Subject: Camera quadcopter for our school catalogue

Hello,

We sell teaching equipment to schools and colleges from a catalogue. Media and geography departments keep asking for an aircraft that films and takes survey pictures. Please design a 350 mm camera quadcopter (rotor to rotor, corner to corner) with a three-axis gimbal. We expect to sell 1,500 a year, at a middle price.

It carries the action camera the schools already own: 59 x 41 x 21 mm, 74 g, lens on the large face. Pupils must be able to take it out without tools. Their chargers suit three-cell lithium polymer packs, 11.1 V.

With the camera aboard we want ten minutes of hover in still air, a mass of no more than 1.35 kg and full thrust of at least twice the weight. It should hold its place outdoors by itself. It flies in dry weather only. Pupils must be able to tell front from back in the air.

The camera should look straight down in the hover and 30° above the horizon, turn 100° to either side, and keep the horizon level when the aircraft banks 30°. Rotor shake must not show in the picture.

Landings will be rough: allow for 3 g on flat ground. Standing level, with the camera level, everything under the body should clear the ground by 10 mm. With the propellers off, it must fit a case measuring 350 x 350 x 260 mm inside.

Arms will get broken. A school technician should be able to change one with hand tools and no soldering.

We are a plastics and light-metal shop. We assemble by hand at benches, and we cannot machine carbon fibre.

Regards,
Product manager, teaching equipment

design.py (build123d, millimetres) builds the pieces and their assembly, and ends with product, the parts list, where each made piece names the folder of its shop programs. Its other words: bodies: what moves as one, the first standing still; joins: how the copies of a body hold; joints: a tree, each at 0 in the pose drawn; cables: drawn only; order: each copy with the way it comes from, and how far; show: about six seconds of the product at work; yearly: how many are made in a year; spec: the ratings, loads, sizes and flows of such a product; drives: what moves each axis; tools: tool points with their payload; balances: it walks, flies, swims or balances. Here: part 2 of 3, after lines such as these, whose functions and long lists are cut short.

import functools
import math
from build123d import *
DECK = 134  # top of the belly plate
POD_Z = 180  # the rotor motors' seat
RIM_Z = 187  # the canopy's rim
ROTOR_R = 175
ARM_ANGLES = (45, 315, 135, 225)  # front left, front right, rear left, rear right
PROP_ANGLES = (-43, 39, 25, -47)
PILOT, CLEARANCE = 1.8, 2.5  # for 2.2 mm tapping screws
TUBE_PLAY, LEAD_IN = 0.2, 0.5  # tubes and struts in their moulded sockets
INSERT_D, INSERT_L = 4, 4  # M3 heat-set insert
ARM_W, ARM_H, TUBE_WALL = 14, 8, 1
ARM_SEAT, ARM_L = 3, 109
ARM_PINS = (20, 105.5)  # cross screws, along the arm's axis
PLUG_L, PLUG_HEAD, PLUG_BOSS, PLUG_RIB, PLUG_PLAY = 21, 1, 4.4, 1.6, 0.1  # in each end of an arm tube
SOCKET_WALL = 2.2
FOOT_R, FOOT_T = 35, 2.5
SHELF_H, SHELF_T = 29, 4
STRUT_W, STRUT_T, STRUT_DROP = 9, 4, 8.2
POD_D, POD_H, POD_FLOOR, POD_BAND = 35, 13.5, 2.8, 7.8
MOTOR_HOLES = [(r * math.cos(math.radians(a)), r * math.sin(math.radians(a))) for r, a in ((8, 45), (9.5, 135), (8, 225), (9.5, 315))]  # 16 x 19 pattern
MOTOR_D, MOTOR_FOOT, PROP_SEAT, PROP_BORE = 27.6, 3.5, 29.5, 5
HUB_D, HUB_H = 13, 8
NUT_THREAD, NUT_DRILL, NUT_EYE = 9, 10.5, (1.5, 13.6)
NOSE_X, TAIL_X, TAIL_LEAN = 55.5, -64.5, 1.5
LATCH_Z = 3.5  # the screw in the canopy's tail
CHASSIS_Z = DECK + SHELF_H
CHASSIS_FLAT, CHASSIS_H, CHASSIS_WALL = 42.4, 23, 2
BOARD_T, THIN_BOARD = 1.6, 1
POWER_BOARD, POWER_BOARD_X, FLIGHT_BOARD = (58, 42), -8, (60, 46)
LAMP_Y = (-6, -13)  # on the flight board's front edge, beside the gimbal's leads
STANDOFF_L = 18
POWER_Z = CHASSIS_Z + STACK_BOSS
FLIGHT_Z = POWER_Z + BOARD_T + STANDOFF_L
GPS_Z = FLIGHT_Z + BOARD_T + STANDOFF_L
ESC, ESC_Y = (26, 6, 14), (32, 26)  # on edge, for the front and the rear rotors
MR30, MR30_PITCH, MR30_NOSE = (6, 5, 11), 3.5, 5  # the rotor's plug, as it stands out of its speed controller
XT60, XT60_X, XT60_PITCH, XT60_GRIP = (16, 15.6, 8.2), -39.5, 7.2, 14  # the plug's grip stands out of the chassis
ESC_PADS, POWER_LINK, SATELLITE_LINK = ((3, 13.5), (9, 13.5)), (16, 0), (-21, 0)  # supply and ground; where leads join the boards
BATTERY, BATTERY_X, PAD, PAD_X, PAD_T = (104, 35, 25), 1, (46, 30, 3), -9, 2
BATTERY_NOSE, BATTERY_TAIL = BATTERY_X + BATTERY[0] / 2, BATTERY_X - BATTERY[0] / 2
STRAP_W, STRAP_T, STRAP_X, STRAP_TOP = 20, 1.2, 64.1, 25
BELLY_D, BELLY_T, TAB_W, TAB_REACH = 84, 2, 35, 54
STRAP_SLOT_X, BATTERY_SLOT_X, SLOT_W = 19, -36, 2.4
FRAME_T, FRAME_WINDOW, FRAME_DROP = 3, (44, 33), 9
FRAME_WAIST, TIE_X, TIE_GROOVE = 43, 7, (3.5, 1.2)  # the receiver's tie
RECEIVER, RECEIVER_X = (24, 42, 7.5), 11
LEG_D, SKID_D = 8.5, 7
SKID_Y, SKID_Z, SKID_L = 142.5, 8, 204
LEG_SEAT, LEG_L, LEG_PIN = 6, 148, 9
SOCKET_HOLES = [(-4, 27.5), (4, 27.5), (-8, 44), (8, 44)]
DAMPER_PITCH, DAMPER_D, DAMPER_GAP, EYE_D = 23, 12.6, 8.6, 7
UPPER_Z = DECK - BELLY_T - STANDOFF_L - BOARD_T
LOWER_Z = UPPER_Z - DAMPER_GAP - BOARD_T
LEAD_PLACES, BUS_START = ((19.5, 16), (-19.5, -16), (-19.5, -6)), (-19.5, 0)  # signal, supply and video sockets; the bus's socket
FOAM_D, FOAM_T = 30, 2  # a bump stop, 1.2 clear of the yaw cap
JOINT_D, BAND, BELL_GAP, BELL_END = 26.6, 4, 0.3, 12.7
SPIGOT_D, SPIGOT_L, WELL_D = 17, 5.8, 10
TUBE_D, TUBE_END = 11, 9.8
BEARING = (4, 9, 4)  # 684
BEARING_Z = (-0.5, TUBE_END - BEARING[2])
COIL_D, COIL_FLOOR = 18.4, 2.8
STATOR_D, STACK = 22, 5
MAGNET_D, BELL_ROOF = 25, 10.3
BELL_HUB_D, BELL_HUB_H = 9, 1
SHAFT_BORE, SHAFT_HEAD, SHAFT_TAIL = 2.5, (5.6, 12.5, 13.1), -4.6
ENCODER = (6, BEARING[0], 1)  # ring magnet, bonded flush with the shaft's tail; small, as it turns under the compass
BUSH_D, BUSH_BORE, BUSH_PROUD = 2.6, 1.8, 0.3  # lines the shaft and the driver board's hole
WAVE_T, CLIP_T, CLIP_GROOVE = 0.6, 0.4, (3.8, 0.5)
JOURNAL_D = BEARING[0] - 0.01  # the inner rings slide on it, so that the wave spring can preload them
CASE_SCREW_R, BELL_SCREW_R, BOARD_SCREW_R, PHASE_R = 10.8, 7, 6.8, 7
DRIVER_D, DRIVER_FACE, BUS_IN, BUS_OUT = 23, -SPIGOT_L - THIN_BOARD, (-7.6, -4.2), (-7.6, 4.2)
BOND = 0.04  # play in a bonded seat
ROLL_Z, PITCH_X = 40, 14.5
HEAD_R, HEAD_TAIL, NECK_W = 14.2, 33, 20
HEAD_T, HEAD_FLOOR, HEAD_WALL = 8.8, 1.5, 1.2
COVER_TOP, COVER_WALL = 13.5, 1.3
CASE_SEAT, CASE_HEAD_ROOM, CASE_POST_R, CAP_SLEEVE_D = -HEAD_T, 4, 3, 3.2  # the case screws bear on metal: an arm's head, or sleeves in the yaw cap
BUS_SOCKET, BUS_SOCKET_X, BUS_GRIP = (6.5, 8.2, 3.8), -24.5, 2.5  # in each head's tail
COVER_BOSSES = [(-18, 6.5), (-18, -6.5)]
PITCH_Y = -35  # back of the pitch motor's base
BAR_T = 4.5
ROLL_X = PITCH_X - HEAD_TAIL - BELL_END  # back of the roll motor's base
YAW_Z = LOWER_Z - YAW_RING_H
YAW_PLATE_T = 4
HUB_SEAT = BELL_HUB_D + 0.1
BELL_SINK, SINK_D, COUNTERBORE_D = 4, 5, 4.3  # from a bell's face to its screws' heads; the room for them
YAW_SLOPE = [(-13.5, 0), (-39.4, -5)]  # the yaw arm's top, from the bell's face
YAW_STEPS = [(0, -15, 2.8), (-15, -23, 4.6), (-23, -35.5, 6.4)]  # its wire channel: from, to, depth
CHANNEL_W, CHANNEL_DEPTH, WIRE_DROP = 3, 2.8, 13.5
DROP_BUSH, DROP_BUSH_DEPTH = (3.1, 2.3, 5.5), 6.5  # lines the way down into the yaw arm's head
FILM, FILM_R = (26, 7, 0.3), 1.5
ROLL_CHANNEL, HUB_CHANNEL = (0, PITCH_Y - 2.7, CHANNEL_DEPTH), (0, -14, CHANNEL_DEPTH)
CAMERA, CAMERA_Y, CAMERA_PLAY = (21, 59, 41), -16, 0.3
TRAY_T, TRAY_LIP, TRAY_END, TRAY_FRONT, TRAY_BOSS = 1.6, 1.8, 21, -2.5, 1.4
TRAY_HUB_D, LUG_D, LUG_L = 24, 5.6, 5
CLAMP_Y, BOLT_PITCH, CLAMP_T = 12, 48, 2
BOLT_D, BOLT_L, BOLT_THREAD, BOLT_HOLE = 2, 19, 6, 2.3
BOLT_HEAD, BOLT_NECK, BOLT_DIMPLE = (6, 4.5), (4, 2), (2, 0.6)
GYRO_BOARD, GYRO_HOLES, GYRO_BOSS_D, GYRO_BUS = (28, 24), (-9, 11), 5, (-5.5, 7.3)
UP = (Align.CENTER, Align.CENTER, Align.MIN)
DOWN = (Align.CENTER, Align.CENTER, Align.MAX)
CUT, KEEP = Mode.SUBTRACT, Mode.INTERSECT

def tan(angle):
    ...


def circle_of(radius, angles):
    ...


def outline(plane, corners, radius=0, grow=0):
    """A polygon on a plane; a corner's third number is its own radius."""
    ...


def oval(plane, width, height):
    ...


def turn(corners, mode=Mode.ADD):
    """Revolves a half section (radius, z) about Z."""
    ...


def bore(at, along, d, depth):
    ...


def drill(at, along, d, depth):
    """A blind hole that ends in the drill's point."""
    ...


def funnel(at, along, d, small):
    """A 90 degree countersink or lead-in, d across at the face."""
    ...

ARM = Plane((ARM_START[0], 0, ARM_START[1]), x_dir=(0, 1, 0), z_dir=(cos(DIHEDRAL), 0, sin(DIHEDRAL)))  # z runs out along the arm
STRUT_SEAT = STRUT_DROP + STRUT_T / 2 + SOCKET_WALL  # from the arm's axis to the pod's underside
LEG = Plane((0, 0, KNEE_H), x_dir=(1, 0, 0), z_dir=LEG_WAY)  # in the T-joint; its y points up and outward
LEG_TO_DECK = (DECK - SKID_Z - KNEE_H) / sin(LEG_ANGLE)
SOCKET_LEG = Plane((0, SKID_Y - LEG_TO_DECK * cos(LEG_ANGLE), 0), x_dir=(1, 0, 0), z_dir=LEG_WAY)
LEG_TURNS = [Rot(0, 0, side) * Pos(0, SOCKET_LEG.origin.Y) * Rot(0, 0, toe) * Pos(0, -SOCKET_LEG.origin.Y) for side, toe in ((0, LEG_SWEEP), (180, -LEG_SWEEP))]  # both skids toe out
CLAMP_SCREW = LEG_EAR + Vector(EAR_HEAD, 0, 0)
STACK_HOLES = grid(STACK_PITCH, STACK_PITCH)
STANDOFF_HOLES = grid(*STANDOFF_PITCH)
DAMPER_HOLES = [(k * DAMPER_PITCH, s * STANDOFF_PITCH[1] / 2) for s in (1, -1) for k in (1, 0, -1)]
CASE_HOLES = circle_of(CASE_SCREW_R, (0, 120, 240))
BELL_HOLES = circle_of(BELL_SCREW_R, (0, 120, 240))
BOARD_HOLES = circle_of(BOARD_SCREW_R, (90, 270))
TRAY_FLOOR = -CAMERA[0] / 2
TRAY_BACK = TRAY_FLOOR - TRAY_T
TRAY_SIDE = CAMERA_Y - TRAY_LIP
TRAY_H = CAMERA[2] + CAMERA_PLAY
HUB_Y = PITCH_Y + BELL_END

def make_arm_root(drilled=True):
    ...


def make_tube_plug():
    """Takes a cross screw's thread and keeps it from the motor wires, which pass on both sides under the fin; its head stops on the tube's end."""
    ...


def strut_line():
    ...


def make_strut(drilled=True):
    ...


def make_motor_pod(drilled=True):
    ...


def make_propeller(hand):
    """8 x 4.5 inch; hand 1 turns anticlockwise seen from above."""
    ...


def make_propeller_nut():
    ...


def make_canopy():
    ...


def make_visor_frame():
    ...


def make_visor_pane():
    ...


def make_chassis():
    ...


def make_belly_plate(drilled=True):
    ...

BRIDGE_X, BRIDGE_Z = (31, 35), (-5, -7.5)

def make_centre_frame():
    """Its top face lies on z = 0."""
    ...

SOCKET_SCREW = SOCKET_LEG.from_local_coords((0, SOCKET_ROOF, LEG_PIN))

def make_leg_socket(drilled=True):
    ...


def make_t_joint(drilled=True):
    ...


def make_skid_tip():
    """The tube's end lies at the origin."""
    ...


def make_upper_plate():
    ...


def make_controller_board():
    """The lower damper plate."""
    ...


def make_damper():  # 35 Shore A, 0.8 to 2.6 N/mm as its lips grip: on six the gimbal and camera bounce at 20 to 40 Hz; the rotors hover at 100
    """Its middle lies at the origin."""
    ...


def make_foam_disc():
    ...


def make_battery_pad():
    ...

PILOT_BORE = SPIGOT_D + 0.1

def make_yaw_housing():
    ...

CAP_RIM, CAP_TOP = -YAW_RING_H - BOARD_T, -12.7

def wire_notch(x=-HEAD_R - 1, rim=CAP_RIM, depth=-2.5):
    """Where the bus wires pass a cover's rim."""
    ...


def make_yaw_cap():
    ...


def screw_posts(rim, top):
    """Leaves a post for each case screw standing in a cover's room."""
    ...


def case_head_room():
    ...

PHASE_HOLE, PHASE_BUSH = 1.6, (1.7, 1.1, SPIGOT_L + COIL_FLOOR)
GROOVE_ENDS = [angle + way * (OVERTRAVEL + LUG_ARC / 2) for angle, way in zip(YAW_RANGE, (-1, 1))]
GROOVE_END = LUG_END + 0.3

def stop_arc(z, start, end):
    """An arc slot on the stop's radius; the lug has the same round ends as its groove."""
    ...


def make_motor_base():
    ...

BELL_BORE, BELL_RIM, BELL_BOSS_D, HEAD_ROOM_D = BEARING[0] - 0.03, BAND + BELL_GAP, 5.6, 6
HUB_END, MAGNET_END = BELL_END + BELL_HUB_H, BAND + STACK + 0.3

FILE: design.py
BELL_FACE = [(BELL_HUB_D / 2 - 0.3, HUB_END), (BELL_HUB_D / 2, HUB_END - 0.3), (BELL_HUB_D / 2, BELL_END), (JOINT_D / 2 - 0.6, BELL_END), (JOINT_D / 2, BELL_END - 0.6)]
MAGNET_SEAT = [(MAGNET_D / 2 + 0.3, BELL_RIM), (MAGNET_D / 2, BELL_RIM + 0.3), (MAGNET_D / 2, MAGNET_END), (MAGNET_D / 2 - 1, MAGNET_END)]


def make_motor_bell():
    with BuildPart() as bell:
        turn([*BELL_FACE, (JOINT_D / 2, BELL_RIM), *MAGNET_SEAT, (MAGNET_D / 2 - 1, BELL_ROOF), (BELL_BOSS_D / 2, BELL_ROOF), (BELL_BOSS_D / 2, TUBE_END),
              (BELL_BORE / 2, TUBE_END), (BELL_BORE / 2, SHAFT_HEAD[1]), (HEAD_ROOM_D / 2, SHAFT_HEAD[1]), (HEAD_ROOM_D / 2, HUB_END)])
        extrude(stop_arc(BELL_ROOF, *GROOVE_ENDS), GROOVE_END - BELL_ROOF, dir=(0, 0, 1), mode=CUT)
        for x, y in BELL_HOLES:
            bore((x, y, BELL_ROOF), (0, 0, 1), 2, 3)  # M2
    return bell.part


CLIP_Z = BEARING_Z[0] - WAVE_T - CLIP_T


def make_hollow_shaft():
    r, (head, under, top), (groove, wide) = BEARING[0] / 2, SHAFT_HEAD, CLIP_GROOVE
    with BuildPart() as shaft:
        turn([(SHAFT_BORE / 2, SHAFT_TAIL), (r - 0.3, SHAFT_TAIL), (r - BOND / 2, SHAFT_TAIL + 0.3), (r - BOND / 2, CLIP_Z), (groove / 2, CLIP_Z), (groove / 2, CLIP_Z + wide),  # DIN 471 groove
              (JOURNAL_D / 2, CLIP_Z + wide), (JOURNAL_D / 2, TUBE_END), (r, TUBE_END), (r, under), (head / 2, under), (head / 2, top), (SHAFT_BORE / 2, top)])
    return shaft.part


def make_driver_board():
    """Seen from its parts' side, which looks away from the motor."""
    with BuildPart() as board:
        with BuildSketch() as plan:
            Circle(DRIVER_D / 2)
            with Locations(*circle_of(CASE_SCREW_R + 1.2, (0, 120, 240))):
                Circle(3.8, mode=CUT)
            Circle(1.5, mode=CUT)
            with Locations(*BOARD_HOLES):
                Circle(1.1, mode=CUT)
            with Locations((-PHASE_R, 0)):
                Circle(0.8, mode=CUT)
        extrude(amount=THIN_BOARD)
    return board.part


# ---- Gimbal arms: a head is drawn in its motor's coordinates, with its tail toward -x
def head_plan(z=0, wall=0, tail=HEAD_TAIL):
    r, neck = HEAD_R - wall, NECK_W / 2 - wall
    with BuildSketch(Plane.XY.offset(z)) as plan:
        with BuildLine():
            ThreePointArc((0, -r), (r, 0), (0, r))
            Polyline((0, r), (-9, r), (-26, neck), (wall - tail, neck), (wall - tail, -neck), (-26, -neck), (-9, -r), (0, -r))
        make_face()
    return plan.sketch


def head_pocket():
    with BuildSketch(Plane.XY.offset(-HEAD_FLOOR)) as plan:
        add(head_plan(0, HEAD_WALL))
        with Locations(*circle_of(CASE_SCREW_R + 1.2, (0, 120, 240))):
            Circle(3.3, mode=CUT)
        offset(amount=-1.6)
        offset(amount=1.6)  # the cutter's corners
    return plan.sketch


def head_features():
    """The board's pocket, the pilot for the motor's base and the screw holes."""
    extrude(head_pocket(), HEAD_FLOOR - HEAD_T, mode=CUT)
    bore((0, 0, 0), (0, 0, -1), PILOT_BORE, HEAD_FLOOR)
    for x, y in CASE_HOLES:
        bore((x, y, 0), (0, 0, -1), 2.2, HEAD_T)
    for x, y in COVER_BOSSES:
        bore((x, y, 0), (0, 0, -1), 2.4, HEAD_FLOOR)


def bell_seat(face, sunk=True):
    """The recess for a bell's hub and the holes for its three screws, on a plane whose z runs into the piece."""
    bore(face.origin, face.z_dir, HUB_SEAT, CHANNEL_DEPTH)
    funnel(face.origin, face.z_dir, HUB_SEAT + 0.6, HUB_SEAT)
    for x, y in BELL_HOLES:
        bore(face.from_local_coords((x, y, 0)), face.z_dir, 2.2, BELL_SINK)
        seat = face.from_local_coords((x, y, BELL_SINK + (0.2 if sunk else 0)))
        bore(seat, face.z_dir, SINK_D if sunk else COUNTERBORE_D, 4)
        if sunk:
            funnel(seat, -face.z_dir, SINK_D, 2.2)


def channel(face, start, end, depth):
    """A wire channel along a plane's -x."""
    with BuildSketch(face) as plan:
        with Locations(((start + end) / 2, 0)):
            SlotCenterToCenter(abs(end - start), CHANNEL_W)
    extrude(plan.sketch, depth, mode=CUT)


ROLL_BELL = Plane((-HEAD_TAIL, 0, -PITCH_Y), x_dir=(0, 0, 1), z_dir=(1, 0, 0))  # in the roll arm
YAW_TOP = YAW_Z - BELL_END - ROLL_Z
YAW_BELL = Plane((-YAW_TOP, 0, -ROLL_X), x_dir=(0, 0, 1), z_dir=(1, 0, 0))  # in the yaw arm
PITCH_BELL = Plane((0, HUB_Y, 0), x_dir=(1, 0, 0), z_dir=(0, 1, 0))  # in the cradle


def roll_bar_plan():
    with BuildSketch(ROLL_BELL) as plan:
        Circle(JOINT_D / 2)
        Rectangle(-PITCH_Y, NECK_W, align=(Align.MAX, Align.CENTER))
        fillet([v for v in plan.vertices() if -JOINT_D / 2 < v.X < -1], 4)
    return plan.sketch


def make_roll_arm():
    with BuildPart() as arm:
        extrude(head_plan(), -HEAD_T)
        extrude(roll_bar_plan(), BAR_T)
        head_features()
        bell_seat(ROLL_BELL)
        channel(ROLL_BELL, *ROLL_CHANNEL)
    return arm.part


def yaw_arm_profile(head_end, plate_end):
    """The yaw arm from the side, as (x, z) in the roll motor's coordinates."""
    corners = [(plate_end, 0), *YAW_SLOPE, (ROLL_X - HEAD_T, -5.8), (ROLL_X - HEAD_T, -YAW_TOP - head_end), (ROLL_X, -YAW_TOP - head_end),
               (ROLL_X, -8.8), (-13, -5.5), (-10, -YAW_PLATE_T), (plate_end, -YAW_PLATE_T)]
    return [(-YAW_TOP - z, x - ROLL_X) for x, z in corners]


def make_yaw_arm():
    with BuildPart() as arm:
        extrude(outline(Plane.XZ, yaw_arm_profile(HEAD_R + 1, NECK_W / 2 + 1)), HEAD_R + 1, both=True)
        extrude(head_plan(-HEAD_T, 0, YAW_TOP + 1), 60, mode=KEEP)
        with BuildPart(mode=CUT):  # the plate's round end
            with Locations(YAW_BELL):
                Box(NECK_W, NECK_W + 2, 12, align=(Align.MIN, Align.CENTER, Align.CENTER))
                Cylinder(NECK_W / 2, 12, mode=CUT)
        head_features()
        bell_seat(YAW_BELL)
        for start, end, depth in YAW_STEPS:
            channel(YAW_BELL, start, end, depth)
        bore(YAW_BELL.from_local_coords((YAW_STEPS[-1][1], 0, 0)), YAW_BELL.z_dir, CHANNEL_W, WIRE_DROP)
    return arm.part


def cover_body(wall):
    with BuildPart() as body:
        extrude(head_plan(-HEAD_T, wall), HEAD_T + wall - COVER_TOP, taper=2)
        if not wall:
            chamfer(body.edges().group_by(Axis.Z)[0], 0.9)
        extrude(outline(Plane.XZ, [(-4, wall - COVER_TOP - 0.12), (16, wall - COVER_TOP + 1.5), (16, -15), (-4, -15)]), 16, both=True, mode=CUT)  # the nose's facet
    return body.part


def make_arm_cover():
    with BuildPart() as cover:
        add(cover_body(0))
        with BuildPart(mode=CUT):
            add(cover_body(COVER_WALL))
            screw_posts(-HEAD_T, -COVER_TOP)
        for x, y in COVER_BOSSES:
            with Locations((x, y, -HEAD_FLOOR)):
                Cone(2.25, 2.05, 10.7, align=DOWN)
            bore((x, y, -HEAD_FLOOR), (0, 0, -1), PILOT, 6.5)
        case_head_room()
    return cover.part


def make_channel_cover():
    with BuildPart() as film:
        with BuildSketch():
            RectangleRounded(*FILM[:2], FILM_R)
        extrude(amount=FILM[2])
    return film.part


# ---- Cradle: about the point where the pitch axis crosses the roll axis
def tray_plan(x, lugs):
    half = TRAY_H / 2 + TRAY_LIP
    with BuildSketch(Plane.YZ.offset(x)) as plan:
        add(outline(Plane.XY, [(TRAY_SIDE, -half, 3), (TRAY_END, -half), (TRAY_END, half), (TRAY_SIDE, half, 3)]))
        if lugs:
            for s in (1, -1):
                peak = BOLT_PITCH / 2 + LUG_D / 2 * math.sqrt(2)
                add(outline(Plane.XY, [(CLAMP_Y - 7, s * (peak - 7)), (CLAMP_Y + 7, s * (peak - 7)), (CLAMP_Y, s * peak, LUG_D / 2)]))
    return plan.sketch


def camera_pocket():
    return outline(Plane.YZ.offset(TRAY_FLOOR), [(CAMERA_Y, -TRAY_H / 2, 2.1), (TRAY_END + 5, -TRAY_H / 2), (TRAY_END + 5, TRAY_H / 2), (CAMERA_Y, TRAY_H / 2, 2.1)])


def hub_plan():
    with BuildSketch(PITCH_BELL) as plan:
        Circle(TRAY_HUB_D / 2)
    return plan.sketch


HUB_T = CAMERA_Y - 0.3 - HUB_Y


def make_cradle():
    with BuildPart() as cradle:
        extrude(tray_plan(TRAY_BACK, False), TRAY_FRONT - TRAY_BACK)
        extrude(tray_plan(TRAY_FRONT, True), -LUG_L)
        extrude(hub_plan(), HUB_T)
        for y in GYRO_HOLES:
            with Locations(Plane.YZ.offset(TRAY_BACK) * Pos(y, 0)):
                Cylinder(GYRO_BOSS_D / 2, TRAY_BOSS, align=DOWN)
            bore((TRAY_FLOOR, y, 0), (-1, 0, 0), 2, 4)  # M2
        extrude(camera_pocket(), 10, mode=CUT)
        bell_seat(PITCH_BELL, sunk=False)
        channel(PITCH_BELL, *HUB_CHANNEL)
        for s in (1, -1):
            bore((TRAY_FRONT, CLAMP_Y, s * BOLT_PITCH / 2), (-1, 0, 0), 2, LUG_L)  # M2
    return cradle.part


def make_gyro_board():
    with BuildPart() as board:
        with BuildSketch():
            RectangleRounded(*GYRO_BOARD, 1.5)
            with GridLocations(GYRO_HOLES[1] - GYRO_HOLES[0], 1, 2, 1):
                Circle(1.1, mode=CUT)
        extrude(amount=THIN_BOARD)
    return board.part


SENSOR_CASE, SENSOR_SEAT = (-18.5, 16, 14, 6.8), 4.2  # its ends, half height and depth; its screws' seat
SENSOR_SCREWS = [y - sum(GYRO_HOLES) / 2 for y in GYRO_HOLES]


def sensor_case(wall):
    start, end, half, depth = SENSOR_CASE
    with BuildPart() as case:
        extrude(outline(Plane.XY, [(start, -half), (end, -half), (end, half), (start, half)], 3, -wall), depth - wall, taper=2)
    return case.part


def sensor_notch():
    return wire_notch(SENSOR_CASE[0] - 1, 0, 4.5)


def make_sensor_cover():
    with BuildPart() as cover:
        add(sensor_case(0))
        add(sensor_case(1.1), mode=CUT)
        for x in SENSOR_SCREWS:
            with Locations((x, 0, TRAY_BOSS + THIN_BOARD)):
                Cone(2.7, 3.2, SENSOR_CASE[3] - TRAY_BOSS - THIN_BOARD - 0.5, align=UP)
            bore((x, 0, 0), (0, 0, 1), 2.3, 10)
            bore((x, 0, SENSOR_SEAT), (0, 0, 1), 4.2, 5)
        add(sensor_notch(), mode=CUT)
    return cover.part


def make_clamp_bar():
    with BuildPart() as bar:
        with BuildSketch():
            SlotCenterToCenter(BOLT_PITCH, LUG_D)
            with GridLocations(BOLT_PITCH, 1, 2, 1):
                Circle(BOLT_HOLE / 2, mode=CUT)
        extrude(amount=CLAMP_T)
    return bar.part


def make_knurled_bolt():
    r, (head, high), (neck, collar) = BOLT_D / 2, BOLT_HEAD, BOLT_NECK
    with BuildPart() as bolt:
        turn([(0, -BOLT_L), (r - 0.3, -BOLT_L), (r, 0.3 - BOLT_L), (r, 0), (neck / 2, 0), (neck / 2, collar), (head / 2, collar), (head / 2, high - 0.4), (head / 2 - 0.4, high), (0, high)])  # M2
        drill((0, 0, high), (0, 0, -1), *BOLT_DIMPLE)
        with PolarLocations(head / 2, 20, 9):  # the knurl
            Cylinder(0.25, 3 * high, mode=CUT)
    return bolt.part


def stack_board(size, x=0):
    with BuildPart() as board:
        with BuildSketch():
            with Locations((x, 0)):
                RectangleRounded(*size, 4)
            with Locations(*STACK_HOLES):
                Circle(1.6, mode=CUT)
        extrude(amount=BOARD_T)
    return board.part


XT60_PINS = [(XT60_X + XT60[0] - 3.5, s * XT60_PITCH / 2) for s in (-1, 1)]
ESC_LEADS = [[(sx * x, sy * y) for x, y in ESC_PADS] for sx, sy in ((1, 1), (1, -1), (-1, 1), (-1, -1))]
XT60_DRILL, ESC_DRILL = 3.6, 1.7


def make_power_board():
    with BuildPart() as board:
        add(stack_board(POWER_BOARD, POWER_BOARD_X))
        for holes, d in ((XT60_PINS, XT60_DRILL), (sum(ESC_LEADS, []), ESC_DRILL)):  # plated
            with Locations(*holes):
                Cylinder(d / 2, BOARD_T, align=UP, mode=CUT)
    return board.part


def make_flight_board():
    return stack_board(FLIGHT_BOARD)


# ---- Bought parts
@functools.cache
def make_screw(kind, d, length):
    head, high = {"pan": {2: (4, 1.6), 3: (5.6, 2.4)}, "tapping": {2.2: (4.2, 1.83)}, "button": {3: (5.7, 1.65)}, "cap": {2: (3.8, 2)}, "sunk": {2: (4.48, 1.24)}}[kind][d]
    r, tip = d / 2, (0.2, 1.76) if kind == "tapping" else (0.38 * d, 0.12 * d)
    shank = [(0, -length), (tip[0], -length), (r, tip[1] - length)]
    with BuildPart() as screw:
        if kind == "sunk":
            turn([*shank, (r, -high), (head / 2, 0), (0, 0)])
        else:
            turn([*shank, (r, 0), (head / 2, 0), (head / 2, high, {"cap": 0.2, "button": 1.35}.get(kind, 0.55 * high)), (0, high)])
        with BuildSketch(Plane.XY.offset(0 if kind == "sunk" else high)):
            if kind in ("pan", "tapping"):
                Rectangle(0.5 * head, 0.12 * head)
                Rectangle(0.12 * head, 0.5 * head)
            else:
                RegularPolygon({"cap": 0.75, "sunk": 0.65, "button": 1}[kind], 6, major_radius=False)
        extrude(amount=-0.55 * high, mode=CUT)
    return screw.part


def make_ring(outside, inside, height):
    with BuildPart() as ring:
        Cylinder(outside / 2, height, align=UP)
        bore((0, 0, 0), (0, 0, 1), inside, height)
    return ring.part


def make_arm_tube():
    """Flat oval; z = 0 is the outer face of the plug's head at the root."""
    with BuildPart() as tube:
        with BuildSketch(Plane.XY.offset(PLUG_HEAD)):
            SlotOverall(ARM_W, ARM_H)
            SlotOverall(ARM_W - 2 * TUBE_WALL, ARM_H - 2 * TUBE_WALL, mode=CUT)
        extrude(amount=ARM_L - 2 * PLUG_HEAD)
        for pin in ARM_PINS:
            bore((0, -ARM_H, pin - ARM_SEAT), (0, 1, 0), CLEARANCE, 2 * ARM_H)
    return tube.part


def make_leg():
    with BuildPart() as leg:
        add(make_ring(LEG_D, LEG_D - 2 * TUBE_WALL, LEG_L))
        bore((0, -LEG_D, LEG_TO_DECK + LEG_PIN - LEG_SEAT), (0, 1, 0), CLEARANCE, 2 * LEG_D)  # drilled by the tube maker
    return leg.part


def make_outer_ring():
    r, wide = BEARING[1] / 2, BEARING[2]
    with BuildPart() as ring:
        turn([(2.95, 0), (r - 0.3, 0), (r, 0.3), (r, wide - 0.3), (r - 0.3, wide), (2.95, wide)])
    return ring.part


def make_insert():
    with BuildPart() as insert:
        Cylinder(INSERT_D / 2, INSERT_L, align=DOWN)
        bore((0, 0, 0), (0, 0, -1), 3, INSERT_L)
    return insert.part


def hexagon(height):
    with BuildSketch() as plan:
        RegularPolygon(2.75, 6, major_radius=False, rotation=30)
    extrude(plan.sketch, height)
    turn([(0, 0), (2.75, 0), (3.25, 0.4), (3.25, height - 0.4), (2.75, height), (0, height)], KEEP)


def make_nut():
    with BuildPart() as nut:
        hexagon(2.4)
        bore((0, 0, 0), (0, 0, 1), 3, 2.4)
    return nut.part


def make_standoff():
    with BuildPart() as standoff:
        hexagon(STANDOFF_L)
        bore((0, 0, STANDOFF_L), (0, 0, -1), 3, 6)
        turn([(0, 0), (1.2, 0), (1.2, -0.75), (1.5, -0.75), (1.5, -5.7), (1.2, -6), (0, -6)])
    return standoff.part


def make_circlip():
    inner = CLIP_GROOVE[0] / 2
    with BuildPart() as clip:
        with BuildSketch():
            with Locations((0, 0.18)):
                Circle(inner + 0.72)
            with Locations((-1.25, -1.14), (1.25, -1.14)):
                Rectangle(1.7, inner + 2.2, align=(Align.CENTER, Align.MAX))
            Circle(inner + 2.2, mode=KEEP)
            Circle(inner, mode=CUT)
            Rectangle(0.8, 8, align=(Align.CENTER, Align.MAX), mode=CUT)
            with Locations((-1.25, -2.85), (1.25, -2.85)):
                Circle(0.5, mode=CUT)
        extrude(amount=CLIP_T)
    return clip.part


def make_stator(inside, stack, coil_d, heads):
    """Twelve wound teeth; the stack stands on z = 0."""
    with BuildPart() as stator:
        Cylinder(STATOR_D / 2, stack, align=UP)
        with Locations((0, 0, stack / 2)):
            Cylinder(coil_d / 2, stack + 2 * heads)
            Cylinder(inside / 2, 40, mode=CUT)
            with PolarLocations(10, 12, 15):
                Box(5, 0.8, 40, mode=CUT)
        funnel((0, 0, -heads), (0, 0, 1), inside + 2 * LEAD_IN, inside - 1)
    return stator.part


def make_magnet_ring():
    with BuildPart() as ring:
        with BuildSketch():
            Circle((MAGNET_D - BOND) / 2)
            Circle(STATOR_D / 2 + 0.2, mode=CUT)
            with PolarLocations(STATOR_D / 2 + 0.3, 14):
                Rectangle(1, 0.9, mode=CUT)
        extrude(amount=STACK)
    return ring.part


def make_outrunner_base():
    with BuildPart() as base:
        with BuildSketch():
            Circle(12.8)
            with PolarLocations(12.8, 4):
                Circle(4.3, mode=CUT)
            with Locations(*MOTOR_HOLES):
                Circle(1.5, mode=CUT)
        extrude(amount=MOTOR_FOOT)
        Cylinder(4.4, 20, align=UP)
        bore((0, 0, 0), (0, 0, 1), 3.3, 22)
    return base.part


def make_outrunner_bell():
    r = MOTOR_D / 2
    with BuildPart() as bell:
        turn([(11.25, 5), (r, 5), (r, 18.5), (r - 0.8, 19), (8.3, 24), (8.3, 26.5), (5.5, 27), (5.5, PROP_SEAT), (PROP_BORE / 2, PROP_SEAT), (PROP_BORE / 2, PROP_SEAT + 15),
              (2, PROP_SEAT + 15.5), (0, PROP_SEAT + 15.5), (0, 0.5), (1.6, 0.5), (1.6, 20.5), (4, 20.5), (4, 22.5), (7.5, 22.5), (11.25, 18.5)])
        with BuildSketch(Plane.XY.offset(18.8)):  # cooling windows
            with PolarLocations(10.4, 5):
                RectangleRounded(3.6, 7, 1.5)
        extrude(amount=6, mode=CUT)
        with Locations((0, 0, 26.5)):
            with PolarLocations(6.6, 3):  # the adapter's screws
                Cylinder(1.6, 1.8, align=UP)
    return bell.part


def make_block(size, radius):
    """A rounded block that stands on z = 0."""
    with BuildPart() as block:
        Box(*size, align=UP)
        fillet(block.edges(), radius)
    return block.part


def make_satellite_module():
    with BuildPart() as module:
        add(stack_board((37, 37)))
        with Locations((0, 0, BOARD_T)):
            Box(22, 22, 4, align=UP)
    return module.part


def make_xt60(socket):
    """Along x, standing on z = 0; the plug's nose enters the socket's -x end."""
    with BuildPart() as half:
        Box(XT60[0] if socket else XT60_GRIP, *XT60[1:], align=(Align.MIN if socket else Align.MAX, Align.CENTER, Align.MIN))
        shroud = [(-6.8, 1), (6.8, 1), (6.8, 7.2), (-4.8, 7.2), (-6.8, 5.2)]
        extrude(outline(Plane.YZ, shroud, grow=0 if socket else 0.02), 7.5, mode=CUT if socket else Mode.ADD)
    return half.part


def make_speed_controller():
    """On edge, standing on z = 0, with its MR30 socket toward +x."""
    with BuildPart() as controller:
        add(make_block(ESC, 0.8))
        extrude(mr30_nose(0), -MR30_NOSE, mode=CUT)
    return controller.part


def mr30_nose(grow):
    wide, high = MR30[1] / 2 - 0.7, MR30[2] / 2 - 0.7
    return outline(Plane((ESC[0] / 2, 0, ESC[2] / 2), x_dir=(0, 1, 0), z_dir=(1, 0, 0)), [(-wide, -high), (wide, -high), (wide, high - 1.2), (wide - 1.2, high), (-wide, high)], grow=grow)


def make_rotor_plug():
    with BuildPart() as plug:
        with Locations((ESC[0] / 2 + MR30[0] / 2, 0, ESC[2] / 2)):
            Box(*MR30)
        extrude(mr30_nose(0.02), -MR30_NOSE)
    return plug.part


def make_bus_connector(socket):
    """Hangs under z = 0; the plug enters the socket's -x end, and a corner keys it."""
    long, wide, high = BUS_SOCKET
    nose = [(0.7 - wide / 2, 0.5 - high), (wide / 2 - 1.5, 0.5 - high), (wide / 2 - 0.7, 1.3 - high), (wide / 2 - 0.7, -0.5), (0.7 - wide / 2, -0.5)]
    with BuildPart() as half:
        if socket:
            Box(*BUS_SOCKET, align=(Align.MIN, Align.CENTER, Align.MAX))
        extrude(outline(Plane.YZ.offset(-BUS_GRIP), nose, grow=0 if socket else 0.02), BUS_GRIP + long / 2, mode=CUT if socket else Mode.ADD)
    return half.part


def make_lead_socket():
    with BuildPart() as socket:
        Box(6, 8, 3.8, align=DOWN)
        with Locations((1.5, 0, -0.5)):
            Box(4, 6.6, 2.8, align=DOWN, mode=CUT)
    return socket.part


def make_lead_plug():
    with BuildPart() as plug:
        with Locations((2.5, 0, -0.5)):
            Box(6, 6.64, 2.8, align=DOWN)
    return plug.part


def make_lamp():
    """Stands on z = 0 behind a board's edge, and shines toward +x."""
    with BuildPart() as lamp:
        Box(6, 6, 6, align=(Align.MAX, Align.CENTER, Align.MIN))
        with Locations(Plane((0, 0, 3), z_dir=(1, 0, 0))):
            Cylinder(2.5, 5, align=UP)
    return lamp.part


def make_charging_plug(boot):
    """An XT30 plug, or the shrink boot behind it; the leads enter at z = 0."""
    with BuildPart() as plug:
        if boot:
            loft([oval(Plane.XY.offset(z), wide, thick) for z, wide, thick in ((0, 6.5, 3.4), (9, 11, 6.2), (20, 11, 6.2))], ruled=True)
        else:
            with BuildSketch(Plane.XY.offset(20)):
                RectangleRounded(10.2, 5.2, 1.8)
            extrude(amount=8)
            for x in (2.5, -2.5):
                bore((x, 0, 28), (0, 0, -1), 2, 5)
    return plug.part


FUSE_BOOT = 9  # behind the socket


def make_balance_plug(socket):  # XH, 4 way, 2.5 pitch
    with BuildPart() as half:
        if socket:
            Box(12.4, 5.8, 9, align=UP)
            loft([oval(Plane.XY.offset(z), wide, 5.6) for z, wide in ((0, 11), (-FUSE_BOOT, 7))])
        with Locations((0, 0, 3.5)):
            Box(10.6 if socket else 10.64, 4.1, 7.5, align=UP, mode=CUT if socket else Mode.ADD)
    return half.part


def band(plane, corners, radius, width):
    """Webbing along a line of corners."""
    with BuildPart() as strap:
        with BuildSketch(plane):
            with BuildLine():
                FilletPolyline(*corners, radius=radius)
            trace(line_width=STRAP_T)
        extrude(amount=width / 2, both=True)
    return strap.part


LAYER = STRAP_T - 0.05  # where a strap lies on itself


def make_canopy_strap():
    """From the visor under the pack, down through the belly plate and forward through the frame's bridge; its tail is pulled up and pressed onto its own outside."""
    deck, under, knee, bend = STRAP_T / 2, -BELLY_T - FRAME_T - 0.7, BATTERY_NOSE + 2.5, 9
    corner = LAYER * tan(22.5)
    with BuildPart() as strap:
        add(band(Plane.XZ, [(STRAP_X, STRAP_TOP), (STRAP_X, bend), (knee, deck), (STRAP_SLOT_X, deck), (STRAP_SLOT_X, under), (BRIDGE_X[0], under)], (6, 6, 1, 1), STRAP_W))
        tail = [(BRIDGE_X[0], under), (BELLY_D / 2 - 3.5, under), (BELLY_D / 2 + 4, deck - LAYER), (knee + corner, deck - LAYER), (STRAP_X + LAYER, bend - corner), (STRAP_X + LAYER, bend + 3.8)]
        add(band(Plane.XZ, tail, (4, 4, 6 + LAYER, 6 + LAYER), STRAP_W))
    return strap.part


def make_battery_strap(upper):
    """One half: its eye is sewn round the rear edge of the chassis or the belly plate. The halves lap on the pack's tail, and press it against the chassis's lip."""
    half, top = STRAP_T / 2, PAD_T + BATTERY[2]
    level, far, face, end = (top + half, SHELF_H + CHASSIS_WALL + half, BATTERY_TAIL - half, PAD_T) if upper else (half, -BELLY_T - half, BATTERY_TAIL - half - STRAP_T, top)
    edge, sewn = -BELLY_D / 2 - half - 0.1, level + math.copysign(LAYER, far - level)
    with BuildPart() as strap:
        add(band(Plane.XZ, [(face, end), (face, level), (BATTERY_SLOT_X, level), (BATTERY_SLOT_X, far), (edge + 3, far)], (2, 0.8, 0.8), STRAP_W))
        add(band(Plane.XZ, [(edge + 3, far), (edge, far), (edge - 2, sewn), (BATTERY_TAIL + 2, sewn)], 1, STRAP_W))
    return strap.part


def make_cable_tie(width, height, radius=None):
    """Closed round an oval, or a rectangle with that corner radius, about Z; its head lies toward -y."""
    radius = radius or min(width, height) / 2 - 0.1
    with BuildPart() as tie:
        with BuildSketch():
            RectangleRounded(width + 2, height + 2, radius + 1)
            RectangleRounded(width, height, radius, mode=CUT)
        extrude(amount=1.25, both=True)
        with Locations((0, -height / 2 - 2.3)):
            Box(4.4, 3.6, 4.4)
    return tie.part


LENS_AT = (26.7, 6.7)


def make_camera_body():
    with BuildPart() as body:
        with Locations((-0.5, CAMERA_Y + CAMERA[1] / 2, 0)):
            Box(CAMERA[0] - 1, *CAMERA[1:])
        fillet([e for e in body.edges() if e.center().X < CAMERA[0] / 2 - 2], 2.3)
        with Locations((3, -3, CAMERA[2] / 2)):  # shutter button
            Cylinder(5, 0.4, align=UP)
    return body.part


def make_camera_face():
    with BuildPart() as face:
        with BuildSketch(Plane.YZ.offset(CAMERA[0] / 2)):
            with Locations((CAMERA_Y + CAMERA[1] / 2, 0)):
                RectangleRounded(*CAMERA[1:], 2.3)
            with Locations((-4, 6.5)):
                RectangleRounded(13, 16, 1, mode=CUT)
        extrude(amount=-1)
        for y, z, d in ((-4, -10, 11.5), (6.3, -6.5, 4.6), (6.3, -13.5, 4.6)):  # mode button and lamps
            with Locations(Plane.YZ.offset(CAMERA[0] / 2) * Pos(y, z)):
                Cylinder(d / 2, 0.6, align=UP)
    return face.part


def make_camera_display():
    with BuildPart() as display:
        with BuildSketch(Plane.YZ.offset(CAMERA[0] / 2 - 1)):
            with Locations((-4, 6.5)):
                RectangleRounded(13, 16, 1)
        extrude(amount=0.8)
    return display.part


def make_camera_lens():
    with BuildPart() as lens:
        extrude(outline(Plane.XY, [(-11.8, -14, 11), (12.6, -14, 11), (12.6, 11.3, 3), (-11.8, 11.3, 3)]), 1.5)
        turn([(0, 1.5), (11.2, 1.5), (10.8, 8, 1), (8.2, 8), (7.4, 6.3), (5, 7, 12), (0, 7.4)])
    return lens.part


# ---- Places of the copies
def facing(at, along):
    """Places a screw with its head's underside at a point and its shank along a direction."""
    return Plane(at, z_dir=-Vector(along)).location


ARMS = [Pos(0, 0, DECK) * Rot(0, 0, angle) for angle in ARM_ANGLES]
PODS = [arm * Pos(ROTOR_R, 0, POD_Z - DECK) for arm in ARMS]
ROTORS = [Pos(x, y, POD_Z) * Rot(0, 0, angle) for (x, y), angle in zip(circle_of(ROTOR_R, ARM_ANGLES), PROP_ANGLES)]
SOCKETS = [Pos(0, 0, DECK) * side for side in LEG_TURNS]
TEES = [side * Pos(0, SKID_Y, SKID_Z) for side in LEG_TURNS]
TIPS = [[tee * Rot(0, 0, half_turn + end) * Pos(SKID_L / 2, 0, 0) for tee, half_turn in zip(TEES, (0, 180))] for end in (0, 180)]  # front, rear
YAW = Plane((0, 0, YAW_Z), x_dir=(1, 0, 0), z_dir=(0, 0, -1)).location
ROLL = Plane((ROLL_X, 0, ROLL_Z), x_dir=(0, 0, -1), z_dir=(1, 0, 0)).location
PITCH = Plane((PITCH_X, PITCH_Y, ROLL_Z), x_dir=(1, 0, 0), z_dir=(0, 1, 0)).location
JOINTS = [YAW, ROLL, PITCH]
BELLS = [YAW, ROLL * Rot(0, 0, -30), PITCH]  # clocked so that each range lies within the stop's groove
CRADLE = Pos(PITCH_X, 0, ROLL_Z)
TRAY_REAR = CRADLE * Plane((TRAY_BACK, sum(GYRO_HOLES) / 2, 0), x_dir=(0, 1, 0), z_dir=(-1, 0, 0)).location
CAMERA_FRONT = CRADLE * Plane.YZ.offset(CAMERA[0] / 2).location
CANOPY = Pos(0, 0, RIM_Z)
BELLY_Z = DECK - BELLY_T
RECEIVER_Z = BELLY_Z - FRAME_DROP - RECEIVER[2]
RECEIVER_LOOP = BELLY_Z - TIE_GROOVE[1] - RECEIVER_Z
ESCS = [Pos(0, side * y, CHASSIS_Z + CHASSIS_WALL) * Rot(0, 0, turned) for y, turned in zip(ESC_Y, (0, 180)) for side in (1, -1)]
XT60_AT = Pos(XT60_X, 0, POWER_Z + BOARD_T)
LEAD_SOCKETS = [Pos(x, y, LOWER_Z) * Rot(0, 0, 0 if x > 0 else 180) for x, y in LEAD_PLACES]
CHARGING_PLUG = Plane((-67, -24, 113), x_dir=(-0.42, 0, 1), z_dir=(-1, 0.1, -0.42)).location
BALANCE_PLUG = Plane((8, -40, 156), x_dir=(2, -1, 0), z_dir=(1, 2, 0)).location
SPARE_PLUG = Pos(22, 38, 121)
STRUT_TIES = [(1, 0.55), (1, 0.87), (3, 0.3), (3, 0.81)]  # arm, share of the strut's length
SAFETY_TIES = [Pos(*DAMPER_HOLES[k], UPPER_Z - DAMPER_GAP / 2) * Rot(0, 0, angle) * Pos(4.2, 0, -0.8) * Rot(-90, 0, 0) for k, angle in ((0, 0), (5, 180))]


def on_strut(arm, share):
    line = strut_line()
    return ARMS[arm] * Plane(line @ share, x_dir=(0, 1, 0), z_dir=line % share).location


if __name__ == "__main__":
    root, arm_tube, strut, pod, tee, socket, tip = make_arm_root(), make_arm_tube(), make_strut(), make_motor_pod(), make_t_joint(), make_leg_socket(), make_skid_tip()
    left_hand, right_hand, prop_nut = make_propeller(-1), make_propeller(1), make_propeller_nut()
    motor_foot, motor_coils, motor_bell = make_outrunner_base(), make_stator(8.8, 12, 18, 1.5), make_outrunner_bell()
    leg, skid, damper, cover, film = make_leg(), make_ring(SKID_D, SKID_D - 2 * TUBE_WALL, SKID_L), make_damper(), make_arm_cover(), make_channel_cover()
    base, bell, shaft, driver, bolt = make_motor_base(), make_motor_bell(), make_hollow_shaft(), make_driver_board(), make_knurled_bolt()
    stator, magnets, clip = make_stator(TUBE_D, STACK, COIL_D - 0.6, 0.9), make_magnet_ring(), make_circlip()
    outer_ring, inner_ring = make_outer_ring(), make_ring(5.6, BEARING[0], BEARING[2])
    wave, encoder = make_ring(5.4, 4.4, WAVE_T), make_ring(*ENCODER)

    bush = make_ring(BUSH_D, BUSH_BORE, SHAFT_HEAD[2] - DRIVER_FACE + 2 * BUSH_PROUD)
    phase_bush = make_ring(*PHASE_BUSH)
    insert, nut, standoff, esc = make_insert(), make_nut(), make_standoff(), make_speed_controller()
    tube_plug, rotor_plug, pad, cap_sleeve = make_tube_plug(), make_rotor_plug(), make_battery_pad(), make_ring(CAP_SLEEVE_D, 2.2, CAP_RIM - CASE_SEAT)
    bus_socket, bus_plug = make_bus_connector(True), make_bus_connector(False)
    lead_socket, lead_plug, lamp = make_lead_socket(), make_lead_plug(), make_lamp()
    strut_tie, safety_tie = make_cable_tie(STRUT_W, STRUT_T + 1), make_cable_tie(7.4, 17)
    short_tapping, middle_tapping, long_tapping = (make_screw("tapping", 2.2, length) for length in (6.5, 9.5, 13))
    m3_button = make_screw("button", 3, 6)
    upward = Rot(180, 0, 0)
    assembly = Compound(children=[
        Pos(0, 0, BELLY_Z) * make_belly_plate(),  # Belly plate-1
        Pos(0, 0, BELLY_Z) * make_centre_frame(),  # Centre frame-1
        Pos(0, 0, CHASSIS_Z) * make_chassis(),  # Chassis-1
        CANOPY * make_canopy(),  # Canopy-1
        CANOPY * make_visor_frame(),  # Visor frame-1
        CANOPY * make_visor_pane(),  # Visor pane-1
        facing((TAIL_X + LATCH_Z * tan(TAIL_LEAN) - 0.06, 0, RIM_Z + LATCH_Z), (1, 0, 0)) * short_tapping,  # Canopy screw-1
        Pos(0, 0, DECK) * make_canopy_strap(),  # Canopy strap-1
        *[arm * root for arm in ARMS],  # Arm root
        *[arm * ARM.offset(ARM_SEAT).location * arm_tube for arm in ARMS],  # Arm tube
        *[arm * ARM.offset(ARM_SEAT).location * end * tube_plug for arm in ARMS for end in (Pos(), Pos(0, 0, ARM_L) * Rot(0, 180, 0))],  # Tube plug
        *[arm * facing(ARM.from_local_coords((0, -ARM_H / 2 - SOCKET_WALL, ARM_PINS[0])), ARM.y_dir) * middle_tapping for arm in ARMS],  # Root screw
        *[arm * Pos(FOOT_R, 0, SHELF_H) * insert for arm in ARMS],  # Root insert
        *[arm * Pos(FOOT_R, 0, SHELF_H + CHASSIS_WALL) * m3_button for arm in ARMS],  # Chassis screw
        *[arm * strut for arm in ARMS[:2]],  # Front strut
        *[arm * strut for arm in ARMS[2:]],  # Rear strut
        *[arm * Pos(FOOT_R, 0, FOOT_T + STRUT_T) * insert for arm in ARMS],  # Strut insert
        *[arm * Pos(FOOT_R, 0, -BELLY_T - FRAME_T) * upward * make_screw("pan", 3, 12) for arm in ARMS],  # Belly screw
        *[place * pod for place in PODS[:2]],  # Front pod
        *[place * pod for place in PODS[2:]],  # Rear pod
        *[arm * facing(ARM.from_local_coords((0, -STRUT_SEAT, ARM_PINS[1])), ARM.y_dir) * make_screw("tapping", 2.2, 16) for arm in ARMS],  # Pod screw
        *[place * motor_foot for place in PODS],  # Rotor motor base
        *[place * Pos(0, 0, 5.5) * motor_coils for place in PODS],  # Rotor motor windings
        *[place * motor_bell for place in ROTORS[::3]],  # Rotor motor bell CCW
        *[place * motor_bell for place in ROTORS[1:3]],  # Rotor motor bell CW
        *[place * Pos(x, y, -POD_FLOOR) * upward * m3_button for place in PODS for x, y in MOTOR_HOLES],  # Motor screw
        ROTORS[0] * Pos(0, 0, PROP_SEAT) * right_hand,  # Red propeller CCW-1
        ROTORS[1] * Pos(0, 0, PROP_SEAT) * left_hand,  # Red propeller CW-1
        ROTORS[2] * Pos(0, 0, PROP_SEAT) * left_hand,  # Black propeller CW-1
        ROTORS[3] * Pos(0, 0, PROP_SEAT) * right_hand,  # Black propeller CCW-1
        *[place * Pos(0, 0, PROP_SEAT + HUB_H) * prop_nut for place in ROTORS[::3]],  # Propeller nut
        *[place * Pos(0, 0, PROP_SEAT + HUB_H) * prop_nut for place in ROTORS[1:3]],  # Left-hand propeller nut
        *[place * socket for place in SOCKETS],  # Leg socket
        *[place * Pos(x, y, -BELLY_T) * upward * short_tapping for place in SOCKETS for x, y in SOCKET_HOLES],  # Socket screw
        *[place * LEG.offset(LEG_SEAT).location * leg for place in TEES],  # Leg
        *[place * facing(SOCKET_SCREW, -SOCKET_LEG.y_dir) * long_tapping for place in SOCKETS],  # Leg screw
        *[place * tee for place in TEES],  # T-joint
        *[place * facing(CLAMP_SCREW, (-1, 0, 0)) * middle_tapping for place in TEES],  # Clamp screw
        *[place * Rot(0, 90, 0) * Pos(0, 0, -SKID_L / 2) * skid for place in TEES],  # Skid
        *[place * tip for place in TIPS[0]],  # Front skid tip
        *[place * tip for place in TIPS[1]],  # Rear skid tip
        *[Pos(PAD_X, 0, z) * pad for z in (DECK, CHASSIS_Z - PAD_T)],  # Battery pad
        Pos(BATTERY_X, 0, DECK + PAD_T) * make_block(BATTERY, 2),  # Battery-1
        Pos(0, 0, DECK) * make_battery_strap(False),  # Battery strap-1
        Pos(0, 0, DECK) * make_battery_strap(True),  # Battery flap-1
        XT60_AT * make_xt60(True),  # Battery socket-1
        XT60_AT * make_xt60(False),  # Battery plug-1
        *[Pos(x, y, POWER_Z) * insert for x, y in STACK_HOLES],  # Stack insert
        Pos(0, 0, POWER_Z) * make_power_board(),  # Power board-1
        Pos(0, 0, FLIGHT_Z) * make_flight_board(),  # Flight board-1
        *[Pos(FLIGHT_BOARD[0] / 2, y, FLIGHT_Z + BOARD_T) * lamp for y in LAMP_Y],  # Lamp
        Pos(0, 0, GPS_Z) * make_satellite_module(),  # Satellite module-1
        *[Pos(x, y, z + BOARD_T) * standoff for z in (POWER_Z, FLIGHT_Z) for x, y in STACK_HOLES],  # Stack standoff
        *[Pos(x, y, GPS_Z + BOARD_T) * m3_button for x, y in STACK_HOLES],  # Stack screw
        *[place * esc for place in ESCS],  # Speed controller
        *[place * rotor_plug for place in ESCS],  # Rotor plug
        Pos(RECEIVER_X, 0, RECEIVER_Z) * make_block(RECEIVER, 0.8),  # Receiver-1
        Pos(TIE_X, 0, RECEIVER_Z + RECEIVER_LOOP / 2) * Rot(0, 90, 0) * make_cable_tie(RECEIVER_LOOP, FRAME_WAIST, 0.2),  # Receiver tie-1
        *[on_strut(arm, share) * Pos(0, -0.5, 0) * strut_tie for arm, share in STRUT_TIES],  # Aerial tie
        *[Pos(x, y, BELLY_Z - STANDOFF_L) * standoff for x, y in STANDOFF_HOLES],  # Gimbal standoff
        *[Pos(x, y, DECK) * m3_button for x, y in STANDOFF_HOLES],  # Standoff screw
        *[Pos(x, y, UPPER_Z) * upward * nut for x, y in STANDOFF_HOLES],  # Standoff nut
        Pos(0, 0, UPPER_Z) * make_upper_plate(),  # Upper plate-1
        *[Pos(x, y, UPPER_Z - DAMPER_GAP / 2) * damper for x, y in DAMPER_HOLES],  # Damper
        *[place * safety_tie for place in SAFETY_TIES],  # Safety tie
        Pos(0, 0, UPPER_Z - FOAM_T) * make_foam_disc(),  # Foam disc-1
        Pos(0, 0, LOWER_Z) * make_controller_board(),  # Controller board-1
        *[place * lead_socket for place in LEAD_SOCKETS],  # Lead socket
        *[place * lead_plug for place in LEAD_SOCKETS[:2]],  # Lead plug
        CHARGING_PLUG * make_charging_plug(True),  # Charging plug boot-1
        CHARGING_PLUG * make_charging_plug(False),  # Charging plug-1
        SPARE_PLUG * make_block((14, 7.6, 7.6), 0.4),  # Spare plug-1
        BALANCE_PLUG * make_balance_plug(True),  # Balance socket-1
        BALANCE_PLUG * make_balance_plug(False),  # Balance plug-1
        YAW * make_yaw_cap(),  # Yaw cap-1
        *[YAW * Pos(x, y, CASE_SEAT) * cap_sleeve for x, y in CASE_HOLES],  # Cap sleeve
        YAW * make_yaw_housing(),  # Yaw housing-1
        ROLL * make_yaw_arm(),  # Yaw arm-1
        PITCH * make_roll_arm(),  # Roll arm-1
        *[place * cover for place in JOINTS[1:]],  # Arm cover
        *[place * Pos(x, y, 0) * short_tapping for place in JOINTS[1:] for x, y in COVER_BOSSES],  # Cover screw
        *[place * Pos(BUS_SOCKET_X, 0, -HEAD_FLOOR) * bus_socket for place in JOINTS[1:]],  # Bus socket
        *[place * Pos(BUS_SOCKET_X, 0, -HEAD_FLOOR) * bus_plug for place in JOINTS[1:]],  # Bus plug
        Pos(YAW_SLOPE[0][0], 0, YAW_Z - BELL_END) * Rot(0, -math.degrees(math.atan2(-YAW_SLOPE[1][1], YAW_SLOPE[0][0] - YAW_SLOPE[1][0])), 0) * Pos(-0.2 - FILM[0] / 2, 0, 0) * film,  # Channel cover-1
        Plane((PITCH_X - HEAD_TAIL, -JOINT_D / 2 - 0.4 - FILM[0] / 2, ROLL_Z), x_dir=(0, 1, 0), z_dir=(-1, 0, 0)).location * film,  # Channel cover-2
        *[place * base for place in JOINTS],  # Motor base
        *[place * Pos(-PHASE_R, 0, -SPIGOT_L) * phase_bush for place in JOINTS],  # Phase bush
        ROLL * YAW_BELL.location * Pos(YAW_STEPS[-1][1], 0, DROP_BUSH_DEPTH) * make_ring(*DROP_BUSH),  # Arm bush-1
        *[place * Pos(0, 0, BAND) * stator for place in JOINTS],  # Gimbal stator
        *[place * Pos(0, 0, z) * outer_ring for place in JOINTS for z in BEARING_Z],  # Bearing outer ring
        *[place * Pos(0, 0, z) * inner_ring for place in JOINTS for z in BEARING_Z],  # Bearing inner ring
        *[place * bell for place in BELLS],  # Motor bell
        *[place * Pos(0, 0, BAND + 0.3) * magnets for place in BELLS],  # Magnet ring
        *[place * shaft for place in BELLS],  # Hollow shaft
        *[place * Pos(0, 0, DRIVER_FACE - BUSH_PROUD) * bush for place in BELLS],  # Cable bush
        *[place * Pos(0, 0, CLIP_Z + CLIP_T) * wave for place in BELLS],  # Wave washer
        *[place * Pos(0, 0, CLIP_Z) * clip for place in BELLS],  # Circlip
        *[place * Pos(0, 0, SHAFT_TAIL) * encoder for place in BELLS],  # Encoder magnet
        *[place * Pos(0, 0, -SPIGOT_L) * upward * driver for place in JOINTS],  # Driver board
        *[place * Pos(x, y, DRIVER_FACE) * upward * make_screw("pan", 2, 4) for place in JOINTS for x, y in BOARD_HOLES],  # Board screw
        *[place * Pos(x, y, CASE_SEAT) * upward * make_screw("cap", 2, 12) for place in JOINTS for x, y in CASE_HOLES],  # Case screw
        *[place * Pos(x, y, BELL_END + BELL_SINK - 0.06) * make_screw("sunk", 2, 6) for place in BELLS[:2] for x, y in BELL_HOLES],  # Bell screw
        *[PITCH * Pos(x, y, BELL_END + BELL_SINK) * make_screw("cap", 2, 6) for x, y in BELL_HOLES],  # Cradle screw
        CRADLE * make_cradle(),  # Cradle-1
        TRAY_REAR * Pos(0, 0, TRAY_BOSS) * make_gyro_board(),  # Gyro board-1
        TRAY_REAR * make_sensor_cover(),  # Sensor cover-1
        *[TRAY_REAR * Pos(x, 0, SENSOR_SEAT) * make_screw("pan", 2, 5) for x in SENSOR_SCREWS],  # Sensor screw
        CRADLE * make_camera_body(),  # Camera body-1
        CRADLE * make_camera_face(),  # Camera face-1
        CRADLE * make_camera_display(),  # Camera display-1
        CAMERA_FRONT * Pos(*LENS_AT) * make_camera_lens(),  # Camera lens-1
        CAMERA_FRONT * Pos(CLAMP_Y, 0) * Rot(0, 0, 90) * make_clamp_bar(),  # Clamp bar-1
        *[CAMERA_FRONT * Pos(CLAMP_Y, s * BOLT_PITCH / 2, CLAMP_T) * bolt for s in (1, -1)],  # Knurled bolt
    ])


# ---- The product
def made(folder, material, finish, **more):
    return {"folder": folder, "material": material, "finish": finish, **more}


def bought(name, finish, material=None, grams=None, **more):
    return {"bought": name, "finish": finish, **({"material": material, "grams": grams} if material else {}), **more}


def thread(male, d, pitch, start, end, **more):
    return {"male": male, "d": d, "pitch": pitch, "from": list(start), "to": list(end), **more}


BLACK, RED, BLACK_METAL, DARK_STEEL = "#1c1c1e plastic", "#d5262b plastic", "#19191b anodised aluminium", "blackened steel"
NYLON, ALUMINIUM, LAMINATE = "PA6-GF30", "aluminium 6061-T6", "phenolic laminate"
OUTRUNNER = "brushless outrunner motor 2212, 1100 KV, 12 V 15 A, with a right- or left-hand M5 propeller adapter"
FRAMELESS = "frameless gimbal motor 2205, 12 slots 14 poles, 14 ohm, 12 V 0.7 A"
ACTION_CAMERA, CHARGING = "action camera 59 x 41 x 21 with its own cell", "XT30 cable plug with shrink boot, 15 A"
STANDOFF_THREADS = [thread(True, 3, 0.5, (0, 0, -0.75), (0, 0, -6)), thread(False, 3, 0.5, (0, 0, STANDOFF_L), (0, 0, STANDOFF_L - 6))]
PIECES = {
    "Belly plate": made("belly_plate", ALUMINIUM, BLACK_METAL),
    "Centre frame": made("centre_frame", NYLON, BLACK),
    "Chassis": made("chassis", NYLON, RED),
    "Canopy": made("canopy", "ABS", "#242428 plastic"),
    "Visor frame": made("visor_frame", "PC", "#2a2a2d plastic"),
    "Visor pane": made("visor_pane", "PC", "#d3dadd plastic"),
    "Arm root": made("arm_root", NYLON, BLACK),
    "Tube plug": made("tube_plug", NYLON, BLACK),
    "Front strut": made("strut", NYLON, RED),
    "Rear strut": made("strut", NYLON, BLACK),
    "Front pod": made("motor_pod", NYLON, RED),
    "Rear pod": made("motor_pod", NYLON, BLACK),
    "Red propeller CCW": made("propeller_ccw", NYLON, RED),
    "Black propeller CCW": made("propeller_ccw", NYLON, BLACK),
    "Red propeller CW": made("propeller_cw", NYLON, RED),
    "Black propeller CW": made("propeller_cw", NYLON, BLACK),
    "Propeller nut": made("propeller_nut", ALUMINIUM, BLACK_METAL, threads=[thread(False, 5, 0.8, (0, 0, 0), (0, 0, NUT_THREAD))]),
    "Left-hand propeller nut": made("propeller_nut_left", ALUMINIUM, BLACK_METAL, threads=[thread(False, 5, 0.8, (0, 0, 0), (0, 0, NUT_THREAD), left=True)]),
    "Leg socket": made("leg_socket", NYLON, BLACK),
    "T-joint": made("t_joint", NYLON, BLACK),
    "Front skid tip": made("skid_tip", "TPU", RED),
    "Rear skid tip": made("skid_tip", "TPU", BLACK),
    "Battery pad": made("battery_pad", "foam", "black foam"),
    "Power board": made("power_board", "FR4", BLACK),
    "Flight board": made("flight_board", "FR4", "#145a3c plastic"),
    "Upper plate": made("upper_plate", LAMINATE, "#145a3c plastic"),
    "Damper": made("damper", "rubber NR", "black rubber"),
    "Foam disc": made("foam_disc", "foam", "black foam"),
    "Controller board": made("controller_board", "FR4", BLACK),
    "Yaw cap": made("yaw_cap", "ABS", BLACK),
    "Yaw housing": made("yaw_housing", ALUMINIUM, BLACK_METAL),
    "Yaw arm": made("yaw_arm", ALUMINIUM, BLACK_METAL),
    "Roll arm": made("roll_arm", ALUMINIUM, BLACK_METAL),
    "Arm cover": made("arm_cover", "ABS", BLACK),
    "Channel cover": made("channel_cover", "PC", BLACK),
    "Motor base": made("motor_base", ALUMINIUM, "#c8202c anodised aluminium"),
    "Motor bell": made("motor_bell", ALUMINIUM, BLACK_METAL),
    "Hollow shaft": made("hollow_shaft", "stainless steel 420", "stainless steel"),
    "Driver board": made("driver_board", "FR4", "#17479e plastic"),
    "Cradle": made("cradle", ALUMINIUM, BLACK_METAL, threads=[thread(False, 2, 0.4, (TRAY_FRONT, CLAMP_Y, s * BOLT_PITCH / 2), (TRAY_FRONT - LUG_L, CLAMP_Y, s * BOLT_PITCH / 2)) for s in (1, -1)]),
    "Gyro board": made("gyro_board", "FR4", "#17479e plastic"),
    "Sensor cover": made("sensor_cover", "ABS", BLACK),
    "Clamp bar": made("clamp_bar", "aluminium 5052-H32", BLACK_METAL),
    "Knurled bolt": made("knurled_bolt", "stainless steel 303", "stainless steel", threads=[thread(True, 2, 0.4, (0, 0, -BOLT_L), (0, 0, BOLT_THREAD - BOLT_L))]),
    # Roll-wrapped carbon tube, 70 GPa and 600 MPa in bending, sanded to 0.05; the tube maker cuts it to length and breaks its ends
    "Arm tube": bought("carbon-fibre tube, flat oval 14 x 8 x 1, 107 long, cross-drilled", BLACK, "carbon fibre", 5.7),
    "Leg": bought("carbon-fibre tube 8.5 x 6.5, 148 long, cross-drilled", BLACK, "carbon fibre", 5.4),
    "Skid": bought("carbon-fibre tube 7 x 5, 204 long", BLACK, "carbon fibre", 6),
    "Rotor motor base": bought(OUTRUNNER, BLACK_METAL, "aluminium 7075", 7.4, threads=[thread(False, 3, 0.5, (x, y, 0), (x, y, MOTOR_FOOT)) for x, y in MOTOR_HOLES]),
    "Rotor motor windings": bought(OUTRUNNER, "copper", "copper on silicon steel", 22.3),
    **{f"Rotor motor bell {sense}": bought(OUTRUNNER, BLACK_METAL, "aluminium and steel", 26, threads=[thread(True, 5, 0.8, (0, 0, PROP_SEAT), (0, 0, PROP_SEAT + 15.5), left=sense == "CW")])
       for sense in ("CCW", "CW")},
    "Gimbal stator": bought(FRAMELESS, "copper", "copper on silicon steel", 8),
    "Magnet ring": bought(FRAMELESS, "steel", "neodymium in a steel ring", 3.3),
    "Bearing outer ring": bought("BEARING 684", "steel"),
    "Bearing inner ring": bought("BEARING 684", "steel"),
    "Cable bush": bought("silicone sleeving 2.6 x 1.8", "black rubber", "silicone", 0.07),
    "Phase bush": bought("silicone sleeving 1.7 x 1.1", "black rubber", "silicone", 0.01),
    "Arm bush": bought("silicone sleeving 3.1 x 2.3", "black rubber", "silicone", 0.02),
    "Wave washer": bought("wave spring 4.4 x 5.4, three turns of 0.13 flat wire, free height 1.4, 6 N at 0.6", "steel", "spring steel", 0.02, flexible=True),
    "Circlip": bought("shaft circlip DIN 471 4 x 0.4, groove 3.8 x 0.5", "blackened spring steel", "spring steel", 0.043, flexible=True),
    "Encoder magnet": bought("ring magnet 6 x 4 x 1, magnetised across, neodymium", "nickel", "neodymium magnet", 0.12),
    "Battery": bought("lithium polymer flight pack 3S 11.1 V 3000 mAh 35 C, 105 A, with charging and balance leads", "#202022 plastic", "lithium polymer", 225),
    "Battery socket": bought("XT60 board socket, 60 A", "#e8b71a plastic", "PA6", 3.5),
    "Battery plug": bought("XT60 cable plug with grip cap, 60 A", "#e8b71a plastic", "PA6", 3.5),
    "Speed controller": bought("brushless speed controller 20 A, 2S to 4S, in shrink sleeve, with MR30 socket", BLACK, "FR4", 8),
    "Rotor plug": bought("keyed cable plug MR30, 3 way, 15 A, 30 A peak", "#e8b71a plastic", "PA6", 0.9),
    "Satellite module": bought("satellite receiver and compass module 5 V 0.3 W, holes 30.5", "#b9a58a plastic", "FR4", 14),
    "Receiver": bought("radio receiver 2.4 GHz 5 V 0.3 W with two aerials", "#2a2a2d plastic", "ABS", 8),
